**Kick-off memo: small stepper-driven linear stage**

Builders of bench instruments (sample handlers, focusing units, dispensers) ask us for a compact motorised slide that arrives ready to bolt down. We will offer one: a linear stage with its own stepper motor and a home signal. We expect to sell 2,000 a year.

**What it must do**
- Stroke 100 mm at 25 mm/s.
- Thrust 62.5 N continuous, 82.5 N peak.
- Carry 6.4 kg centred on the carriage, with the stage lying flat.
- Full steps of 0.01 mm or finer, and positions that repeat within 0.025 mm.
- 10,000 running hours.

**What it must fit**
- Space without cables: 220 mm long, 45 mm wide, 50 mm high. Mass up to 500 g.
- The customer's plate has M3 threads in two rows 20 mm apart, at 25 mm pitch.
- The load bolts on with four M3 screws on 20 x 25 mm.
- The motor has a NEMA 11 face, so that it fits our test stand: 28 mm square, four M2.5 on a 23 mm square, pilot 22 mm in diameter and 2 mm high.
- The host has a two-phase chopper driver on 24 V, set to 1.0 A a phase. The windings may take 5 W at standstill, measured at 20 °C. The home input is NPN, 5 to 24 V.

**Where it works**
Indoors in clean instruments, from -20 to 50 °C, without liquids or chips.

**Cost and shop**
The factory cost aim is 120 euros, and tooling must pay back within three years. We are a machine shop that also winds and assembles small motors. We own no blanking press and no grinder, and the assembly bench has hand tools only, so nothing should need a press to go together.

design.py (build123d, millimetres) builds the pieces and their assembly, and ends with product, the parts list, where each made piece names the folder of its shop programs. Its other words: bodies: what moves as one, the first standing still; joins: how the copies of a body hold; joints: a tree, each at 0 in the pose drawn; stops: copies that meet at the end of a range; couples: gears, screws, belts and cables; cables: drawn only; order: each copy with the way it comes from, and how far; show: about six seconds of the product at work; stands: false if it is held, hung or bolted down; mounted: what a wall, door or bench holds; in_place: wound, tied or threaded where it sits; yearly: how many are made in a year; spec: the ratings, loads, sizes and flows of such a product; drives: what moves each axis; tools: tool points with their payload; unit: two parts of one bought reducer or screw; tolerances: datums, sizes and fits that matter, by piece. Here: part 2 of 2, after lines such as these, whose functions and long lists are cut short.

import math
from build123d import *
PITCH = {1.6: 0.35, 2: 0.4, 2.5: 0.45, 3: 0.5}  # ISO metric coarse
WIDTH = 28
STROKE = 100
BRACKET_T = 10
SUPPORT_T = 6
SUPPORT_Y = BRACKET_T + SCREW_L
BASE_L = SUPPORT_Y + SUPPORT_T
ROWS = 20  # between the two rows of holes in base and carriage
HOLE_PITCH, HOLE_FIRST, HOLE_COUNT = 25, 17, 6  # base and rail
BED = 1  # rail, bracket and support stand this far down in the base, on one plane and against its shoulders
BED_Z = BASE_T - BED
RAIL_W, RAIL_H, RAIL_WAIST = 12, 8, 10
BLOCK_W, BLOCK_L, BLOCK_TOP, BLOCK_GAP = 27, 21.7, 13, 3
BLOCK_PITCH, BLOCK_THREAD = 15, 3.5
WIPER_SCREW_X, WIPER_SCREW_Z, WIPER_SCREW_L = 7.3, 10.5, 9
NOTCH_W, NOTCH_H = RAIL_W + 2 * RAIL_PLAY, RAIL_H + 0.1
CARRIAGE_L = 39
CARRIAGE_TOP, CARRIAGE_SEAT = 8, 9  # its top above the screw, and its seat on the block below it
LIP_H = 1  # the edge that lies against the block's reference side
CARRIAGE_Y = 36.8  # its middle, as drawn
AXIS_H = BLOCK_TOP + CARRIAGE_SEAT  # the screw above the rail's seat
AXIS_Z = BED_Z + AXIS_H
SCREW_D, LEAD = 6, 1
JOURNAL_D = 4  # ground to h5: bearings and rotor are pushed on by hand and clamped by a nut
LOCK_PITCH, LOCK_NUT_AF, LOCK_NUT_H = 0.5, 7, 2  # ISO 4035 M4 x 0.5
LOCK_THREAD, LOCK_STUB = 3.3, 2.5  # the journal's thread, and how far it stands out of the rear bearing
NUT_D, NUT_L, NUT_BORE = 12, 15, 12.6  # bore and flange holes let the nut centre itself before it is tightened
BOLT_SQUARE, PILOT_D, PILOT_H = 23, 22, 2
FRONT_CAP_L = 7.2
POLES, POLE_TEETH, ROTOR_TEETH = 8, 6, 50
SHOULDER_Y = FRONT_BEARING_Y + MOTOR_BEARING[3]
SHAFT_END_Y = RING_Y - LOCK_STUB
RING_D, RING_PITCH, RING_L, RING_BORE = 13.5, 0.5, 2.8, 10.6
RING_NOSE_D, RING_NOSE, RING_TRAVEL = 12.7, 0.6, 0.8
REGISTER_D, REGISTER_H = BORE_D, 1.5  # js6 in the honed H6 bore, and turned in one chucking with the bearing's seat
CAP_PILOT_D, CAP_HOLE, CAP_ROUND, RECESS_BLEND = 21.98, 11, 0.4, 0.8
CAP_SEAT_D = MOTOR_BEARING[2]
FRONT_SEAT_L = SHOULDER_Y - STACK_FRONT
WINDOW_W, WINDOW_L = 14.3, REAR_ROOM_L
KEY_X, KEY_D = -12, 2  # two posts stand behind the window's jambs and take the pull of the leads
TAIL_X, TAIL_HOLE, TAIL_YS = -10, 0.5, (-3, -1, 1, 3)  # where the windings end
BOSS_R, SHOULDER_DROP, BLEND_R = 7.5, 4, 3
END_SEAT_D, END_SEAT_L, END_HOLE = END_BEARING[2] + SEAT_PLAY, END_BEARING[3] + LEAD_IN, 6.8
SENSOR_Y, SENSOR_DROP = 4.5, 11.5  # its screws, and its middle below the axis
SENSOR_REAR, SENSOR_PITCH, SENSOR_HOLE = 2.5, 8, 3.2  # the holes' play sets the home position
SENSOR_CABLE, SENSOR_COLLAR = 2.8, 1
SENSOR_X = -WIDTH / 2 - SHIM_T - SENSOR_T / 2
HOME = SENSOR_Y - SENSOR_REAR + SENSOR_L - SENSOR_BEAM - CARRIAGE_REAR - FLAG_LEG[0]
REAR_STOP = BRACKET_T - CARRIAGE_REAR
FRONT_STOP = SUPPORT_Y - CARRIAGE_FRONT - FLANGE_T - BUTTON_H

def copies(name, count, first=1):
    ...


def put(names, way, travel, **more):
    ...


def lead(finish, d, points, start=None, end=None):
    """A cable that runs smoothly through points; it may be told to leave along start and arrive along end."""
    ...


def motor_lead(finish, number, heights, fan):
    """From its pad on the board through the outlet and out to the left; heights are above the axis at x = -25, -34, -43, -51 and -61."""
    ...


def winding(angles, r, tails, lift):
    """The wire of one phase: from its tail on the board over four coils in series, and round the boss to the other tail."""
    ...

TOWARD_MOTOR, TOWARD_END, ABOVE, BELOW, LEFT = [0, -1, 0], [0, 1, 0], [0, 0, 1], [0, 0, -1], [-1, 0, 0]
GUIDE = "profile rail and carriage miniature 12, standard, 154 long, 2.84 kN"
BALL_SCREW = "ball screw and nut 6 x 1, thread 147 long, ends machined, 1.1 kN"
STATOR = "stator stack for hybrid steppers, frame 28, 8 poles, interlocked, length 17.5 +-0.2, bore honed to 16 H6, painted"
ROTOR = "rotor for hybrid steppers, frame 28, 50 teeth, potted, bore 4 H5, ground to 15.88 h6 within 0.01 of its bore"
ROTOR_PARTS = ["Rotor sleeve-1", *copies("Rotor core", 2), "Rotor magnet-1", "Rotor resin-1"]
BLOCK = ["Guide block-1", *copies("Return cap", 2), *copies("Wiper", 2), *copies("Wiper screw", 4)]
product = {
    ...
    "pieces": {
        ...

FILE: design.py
        "Preload ring": {"folder": "preload_ring", "material": "brass C360", "finish": "brass",
                         "threads": [{"male": True, "d": RING_D, "pitch": RING_PITCH, "from": [0, 0, RING_NOSE], "to": [0, 0, RING_L]}]},
        "Coil former": {"folder": "coil_former", "material": "PA6", "finish": "white plastic"},  # this and the next two heat-stabilised, for class B
        "Lead outlet": {"folder": "lead_outlet", "material": "PA6", "finish": "#d6cc9a plastic"},
        "Lead clamp": {"folder": "lead_clamp", "material": "PA6", "finish": "#d6cc9a plastic"},
        "Connector board": {"folder": "connector_board", "material": "FR4", "finish": "green plastic"},
        "Coil": {"bought": "enamelled copper wire 0.24 mm, class B, 30 turns, 0.58 ohm, 1 A", "material": "copper", "finish": "copper", "grams": 0.6},
        "Stator stack": {"bought": STATOR, "material": "electrical steel M270-35A", "finish": "#222226 paint", "grams": 48},
        "Rotor core": {"bought": ROTOR, "material": "electrical steel M270-35A", "finish": "ground steel", "grams": 6.6},
        "Rotor sleeve": {"bought": ROTOR, "material": "stainless steel 303", "finish": "stainless steel", "grams": 3.1},
        "Rotor magnet": {"bought": ROTOR, "material": "neodymium", "finish": "nickel", "grams": 1.3},
        "Rotor resin": {"bought": ROTOR, "material": "epoxy resin", "finish": "#2fa88a plastic", "grams": 0.3},
        "Home sensor": {"bought": "slotted photoelectric home sensor, U type, 6 mm slot, NPN, 5 to 24 V, 15 mA, with four-core cable", "material": "PBT", "finish": "black plastic", "grams": 10},
        "Round label": {"bought": "self-adhesive polyester label, round 20.5", "material": "PET", "finish": "white plastic", "grams": 0.04},
        "Oval label": {"bought": "self-adhesive polyester label, oval 20.5 x 11.5", "material": "PET", "finish": "white plastic", "grams": 0.03},
        "Ball screw": {"bought": BALL_SCREW, "material": "bearing steel", "finish": "bright steel", "grams": 34,
                       "threads": [{"male": True, "d": JOURNAL_D, "pitch": LOCK_PITCH, "from": [0, 0, SHAFT_END_Y], "to": [0, 0, SHAFT_END_Y + LOCK_THREAD]}]},
        "Ball nut": {"bought": BALL_SCREW, "material": "bearing steel", "finish": "grey steel", "grams": 12},
        "Guide rail": {"bought": GUIDE, "material": "bearing steel", "finish": "ground steel", "grams": 100},
        "Guide block": {"bought": GUIDE, "material": "bearing steel", "finish": "ground steel", "grams": 30,
                        "threads": [{"male": False, "d": 3, "pitch": PITCH[3], "from": [x, y, BLOCK_TOP], "to": [x, y, BLOCK_TOP - BLOCK_THREAD]} for x in (-ROWS / 2, ROWS / 2) for y in (-BLOCK_PITCH / 2, BLOCK_PITCH / 2)]
                        + [{"male": False, "d": 1.6, "pitch": PITCH[1.6], "from": [x, y, WIPER_SCREW_Z], "to": [x, y / 2, WIPER_SCREW_Z]} for x in (-WIPER_SCREW_X, WIPER_SCREW_X) for y in (-BLOCK_L / 2, BLOCK_L / 2)]},
        "Return cap": {"bought": GUIDE, "material": "acetal (POM)", "finish": "black plastic", "grams": 1.3},
        "Wiper": {"bought": GUIDE, "material": "rubber NBR", "finish": "black rubber", "grams": 0.3},
        "Wiper screw": {"bought": GUIDE, "material": "stainless steel 304", "finish": "stainless steel", "grams": 0.2,
                        "threads": [{"male": True, "d": 1.6, "pitch": PITCH[1.6], "from": [0, 0, 0], "to": [0, 0, -WIPER_SCREW_L]}]},
        "Motor bearing inner ring": {"bought": "ball bearing 624ZZ P6, 4 x 13 x 5", "material": "bearing steel", "finish": "bright steel", "grams": 0.7},
        "Motor bearing outer ring": {"bought": "ball bearing 624ZZ P6, 4 x 13 x 5", "material": "bearing steel", "finish": "bright steel", "grams": 2.4},
        "End bearing inner ring": {"bought": "ball bearing MR84ZZ, 4 x 8 x 3", "material": "bearing steel", "finish": "bright steel", "grams": 0.2},
        "End bearing outer ring": {"bought": "ball bearing MR84ZZ, 4 x 8 x 3", "material": "bearing steel", "finish": "bright steel", "grams": 0.4},
        # All screws and the lock nut go in with medium thread lock
        "Lock nut": {"bought": "ISO4035 M4x0.5", "finish": "stainless steel"},
        "Frame screw": {"bought": "ISO4762 M3x8", "finish": "stainless steel"},
        "Rail screw": {"bought": "ISO4762 M3x8", "finish": "stainless steel"},
        "Carriage screw": {"bought": "ISO4762 M3x14", "finish": "blackened steel"},
        "Motor screw": {"bought": "ISO4762 M2.5x10", "finish": "stainless steel"},
        "Nut screw": {"bought": "ISO7380 M2.5x6", "finish": "blackened steel"},
        **{name: {"bought": f"cross pan head screw JIS B 1111 M{d}x{length}", "material": "steel", "finish": "blackened steel", "grams": grams,
                  "threads": [{"male": True, "d": d, "pitch": PITCH[d], "from": [0, 0, 0], "to": [0, 0, -length]}]}
           for name, d, length, grams in (("Tie screw", 2.5, 26, 1), ("Sensor screw", 2.5, 12, 0.5), ("Flag screw", 2, 4, 0.15))},
    },
    "bodies": {
        "frame": ["Base-1"],
        "slide": ["Carriage-1", *BLOCK, *copies("Carriage screw", 4), "Ball nut-1", *copies("Nut screw", 4), "Flag-1", *copies("Flag screw", 2)],
        "rotor": ["Ball screw-1", *ROTOR_PARTS, "Lock nut-1", *copies("Motor bearing inner ring", 2), "End bearing inner ring-1"],  # the last is a sliding fit, carried round by friction
    },
    "joins": [
        ["Rotor sleeve-1", "Ball screw-1", "glue"],  # retaining compound; the lock nut clamps it too, between the inner rings
        ["Preload ring-1", "Rear cap-1", "glue"],  # thread lock, which cures once the preload is set
        ["End bearing outer ring-1", "End support-1", "glue"],
        ["Connector board-1", "Coil former-2", "glue"],  # silicone round the pegs, until the outlet's rib shuts it in
        ["Round label-1", "Rear cap-1", "glue"],
        ["Oval label-1", "Stator stack-1", "glue"],
    ],
    "joints": [
        {"name": "travel", "type": "slide", "on": "frame", "moves": "slide", "at": [0, CARRIAGE_Y, BED_Z + BLOCK_TOP], "axis": TOWARD_END, "range": [REAR_STOP, FRONT_STOP]},
        {"name": "screw", "type": "hinge", "on": "frame", "moves": "rotor", "at": [0, SHOULDER_Y, AXIS_Z], "axis": TOWARD_END},
    ],
    "stops": [
        {"joint": "travel", "at": REAR_STOP, "between": ["Carriage-1", "Motor bracket-1"]},
        {"joint": "travel", "at": FRONT_STOP, "between": ["Nut screw-3", "End support-1"]},  # both lower heads meet it
    ],
    "couples": [{"follows": "screw", "drive": "travel", "ratio": -360 / LEAD, "between": ["Ball screw-1", "Ball nut-1"], "unit": True}],
    "drives": [{"joint": "travel", "by": ["Stator stack-1", "Rotor core-1"], "rated": 62.5, "peak": 82.5, "speed": 25, "brake": False}],
    "tools": [{"on": "Carriage-1", "at": [0, CARRIAGE_Y, AXIS_Z + CARRIAGE_TOP], "payload_kg": 6.4}],
    # Motor rail: 24 V from the host's two-phase chopper driver, set to 1.0 A a phase (2.3 ohm, 1.2 mH, 4.6 W in all).
    #   Phase A: red (lead 2) and red-white (lead 4), through the board to coils 5, 3, 1 and 7 in series.
    #   Phase B: green (lead 1) and green-white (lead 3), likewise to coils 4, 2, 8 and 6. The coils of a phase are wound left and right in turn.
    #   The leads are AWG 26, rated 2 A and 125 C, and end in the keyed plug of the host's driver
    # Sensor rail: 5 to 24 V, 15 mA from the host: brown plus, blue ground, black NPN output to its home input, white unused.
    # There is no brake, encoder or fan; the host's stop circuit cuts the driver. The leads run on to 320 mm
    "cables": [
        motor_lead("#4fb57c plastic", 1, (8.5, 9.3, 7.6, 4.9, 3.5), 0),
        motor_lead("#c22a48 plastic", 2, (6.9, 8.1, 6.1, 3.5, 2.4), 0),
        motor_lead("#5fbb88 plastic", 3, (1.5, 3.4, 1.8, 0.3, 0.9), 0.6),
        motor_lead("#c8405a plastic", 4, (0, 2, 1.2, 0.8, 1.5), -1.2),
        lead("black rubber", SENSOR_CABLE, [(SENSOR_X, SENSOR_Y - SENSOR_REAR + 0.4, AXIS_Z - SENSOR_DROP), (-17.6, -3.8, 15.5), (-17.4, -12.2, 14.9), (-21.9, -20.8, 13.1), (-31.1, -23.9, 12.3), (-39.9, -21.5, 11.4), (-47.7, -18, 10.4), (-65, -11, 8)], TOWARD_MOTOR),
        *winding((180, 90, 0, -90), 10.3, TAIL_YS[1::2], 0.75),
        *winding((135, 45, -45, -135), 11, TAIL_YS[0::2], 0.5),
    ],
    "order": [
        {"group": "stator", "steps": [
            {"put": ["Stator stack-1"]},
            put("Coil former-1", TOWARD_END, 12),
            put("Coil former-2", TOWARD_MOTOR, 12),
            {"put": copies("Coil", POLES), "in_place": "wound"},
            put("Lead clamp-1", TOWARD_MOTOR, 8),
            put("Connector board-1", TOWARD_MOTOR, 6),  # with its leads on; the windings are soldered to it here
            put("Lead outlet-1", TOWARD_MOTOR, 10),
        ]},
        {"group": "motor", "steps": [  # built and tested on the bare screw, whose plain neck a collet holds
            {"put": ["Ball screw-1"]},
            put(["Motor bearing outer ring-1", "Motor bearing inner ring-1"], TOWARD_MOTOR, 32),
            put(ROTOR_PARTS, TOWARD_MOTOR, 28),
            put(["Motor bearing outer ring-2", "Motor bearing inner ring-2"], TOWARD_MOTOR, 10),
            put("Lock nut-1", TOWARD_MOTOR, 6),
            put("Front cap-1", TOWARD_END, 175),
            put("@stator", TOWARD_MOTOR, 40),
            put("Rear cap-1", TOWARD_MOTOR, 14),
            put(copies("Tie screw", 4), TOWARD_MOTOR, 32),
            put("Preload ring-1", TOWARD_MOTOR, 6),
            put("Round label-1", TOWARD_MOTOR, 5),
            put("Oval label-1", ABOVE, 5),
        ]},
        {"group": "drive", "steps": [{"put": ["@motor"]}, put("Motor bracket-1", TOWARD_END, 165), put(copies("Motor screw", 4), TOWARD_END, 15)]},
        {"group": "end", "steps": [{"put": ["End support-1"]}, put(["End bearing outer ring-1", "End bearing inner ring-1"], TOWARD_MOTOR, 8)]},
        {"put": ["Base-1"]},
        put(["Guide rail-1", *BLOCK], ABOVE, 20),  # against the groove's +x flank
        put(copies("Rail screw", 4, 3), ABOVE, 15),
        put(copies("Rail screw", 2), ABOVE, 25, aside={part: [0, 2 * HOLE_PITCH, 0] for part in BLOCK}),
        put("Carriage-1", ABOVE, 10),  # its lip against the block
        put(copies("Carriage screw", 4), ABOVE, 24),
        put("@drive", TOWARD_MOTOR, 165),  # the screw passes through the carriage, and the bracket stops on the base's step
        put(copies("Frame screw", 2), BELOW, 14),
        put("Ball nut-1", TOWARD_END, 120),  # run on from its transfer sleeve, which slips over the screw's tip; it comes off the same way
        put(copies("Nut screw", 4), TOWARD_END, 10),  # tightened for good through the open end: this near the motor, the screw centres the nut
        put("@end", TOWARD_END, 12),
        put(copies("Frame screw", 2, 3), BELOW, 14),  # the carriage is then run up to the support, until the bearing's compound has set
        put("Flag-1", LEFT, 12),
        put(copies("Flag screw", 2), LEFT, 10),
        put("Sensor spacer-1", LEFT, 10),
        put("Home sensor-1", LEFT, 12),
        put(copies("Sensor screw", 2), LEFT, 16),
    ],
    "show": [
        {"move": {"travel": HOME}, "seconds": 0.4},
        {"move": {"travel": HOME + STROKE}, "seconds": 4, "steady": True},
        {"move": {"travel": 0}, "seconds": 3.9, "steady": True},
    ],
    "stands": False,
    "mounted": ["Base-1"],
    "tolerances": {
        "Base": {"general": "ISO 2768-fH", "datums": [[0, BASE_L / 2, BED_Z], [NOTCH_W / 2, BASE_L / 2, BED_Z + BED / 2], [ROWS / 2, BRACKET_T, BED_Z + BED / 2]],
                 "features": [{"at": [-NOTCH_W / 2, BASE_L / 2, BED_Z + BED / 2], "place": 0.02}, {"at": [-ROWS / 2, BRACKET_T, BED_Z + BED / 2], "place": 0.02},
                              {"at": [ROWS / 2, SUPPORT_Y, BED_Z + BED / 2], "place": 0.05}]},
        "Carriage": {"general": "ISO 2768-fH", "datums": [[0, 0, -CARRIAGE_SEAT], [BLOCK_W / 2, 0, -CARRIAGE_SEAT - LIP_H / 2], [ROWS / 2 + 2, CARRIAGE_L / 2, 0]],
                     "features": [{"at": [0, 0, 0], "d": NUT_BORE, "position": 0.1}, {"at": [0, 0, CARRIAGE_TOP], "place": 0.02}]},
        "Motor bracket": {"general": "ISO 2768-fH", "datums": [[0, BRACKET_T / 2, -AXIS_H], [0, BRACKET_T, PILOT_D / 2 + 1], [NOTCH_W / 2, BRACKET_T - 1, RAIL_H / 2 - AXIS_H]],
                          "features": [{"at": [0, BRACKET_T / 2, 0], "d": PILOT_D, "size": "H7", "position": 0.03}, {"at": [0, 0, PILOT_D / 2 + 1], "place": 0.02},
                                       {"at": [-NOTCH_W / 2, BRACKET_T - 1, RAIL_H / 2 - AXIS_H], "place": 0.02}]},
        "End support": {"general": "ISO 2768-fH", "datums": [[WIDTH / 2 - 1, SUPPORT_T / 2, -AXIS_H], [0, 0, BOSS_R - 1], [NOTCH_W / 2, SUPPORT_T / 2, RAIL_H / 2 - AXIS_H]],
                        "features": [{"at": [0, END_SEAT_L / 2, 0], "d": END_SEAT_D, "size": "H8", "position": 0.04},
                                     {"at": [-NOTCH_W / 2, SUPPORT_T / 2, RAIL_H / 2 - AXIS_H], "place": 0.02}]},
        **{cap: {"general": "ISO 2768-mK", "datums": [[WIDTH / 2 - 0.6, 0, 0], [REGISTER_D / 2, 0, -REGISTER_H / 3]],
                 "features": [{"at": [REGISTER_D / 2, 0, -REGISTER_H / 3], "d": REGISTER_D, "size": "js6", "ra": 0.8},
                              {"at": [CAP_SEAT_D / 2, 0, REGISTER_H], "size": "H6", "position": 0.02, "ra": 0.8}, *more]}
           for cap, more in (("Front cap", [{"at": [CAP_PILOT_D / 2, 0, FRONT_CAP_L + PILOT_H / 2], "d": CAP_PILOT_D, "size": "h7", "position": 0.03},
                                            {"at": [WIDTH / 2 - 1, 0, FRONT_CAP_L], "place": 0.02}, {"at": [(CAP_SEAT_D + CAP_HOLE) / 4, 0, FRONT_SEAT_L], "place": 0.03}]),
                             ("Rear cap", [{"at": [KEY_X, 0, WINDOW_L], "place": 0.03}]))},
    },
    "spec": {"grams": 440, "volts": 24, "watts": 4.6, "celsius": [-20, 50], "rpm": 1500,
             "loads": [{"joint": "travel", "newtons": 82.5}, {"on": "Carriage-1", "newtons": 62.5, "way": BELOW, "at": [0, CARRIAGE_Y, AXIS_Z + CARRIAGE_TOP]}]},
}
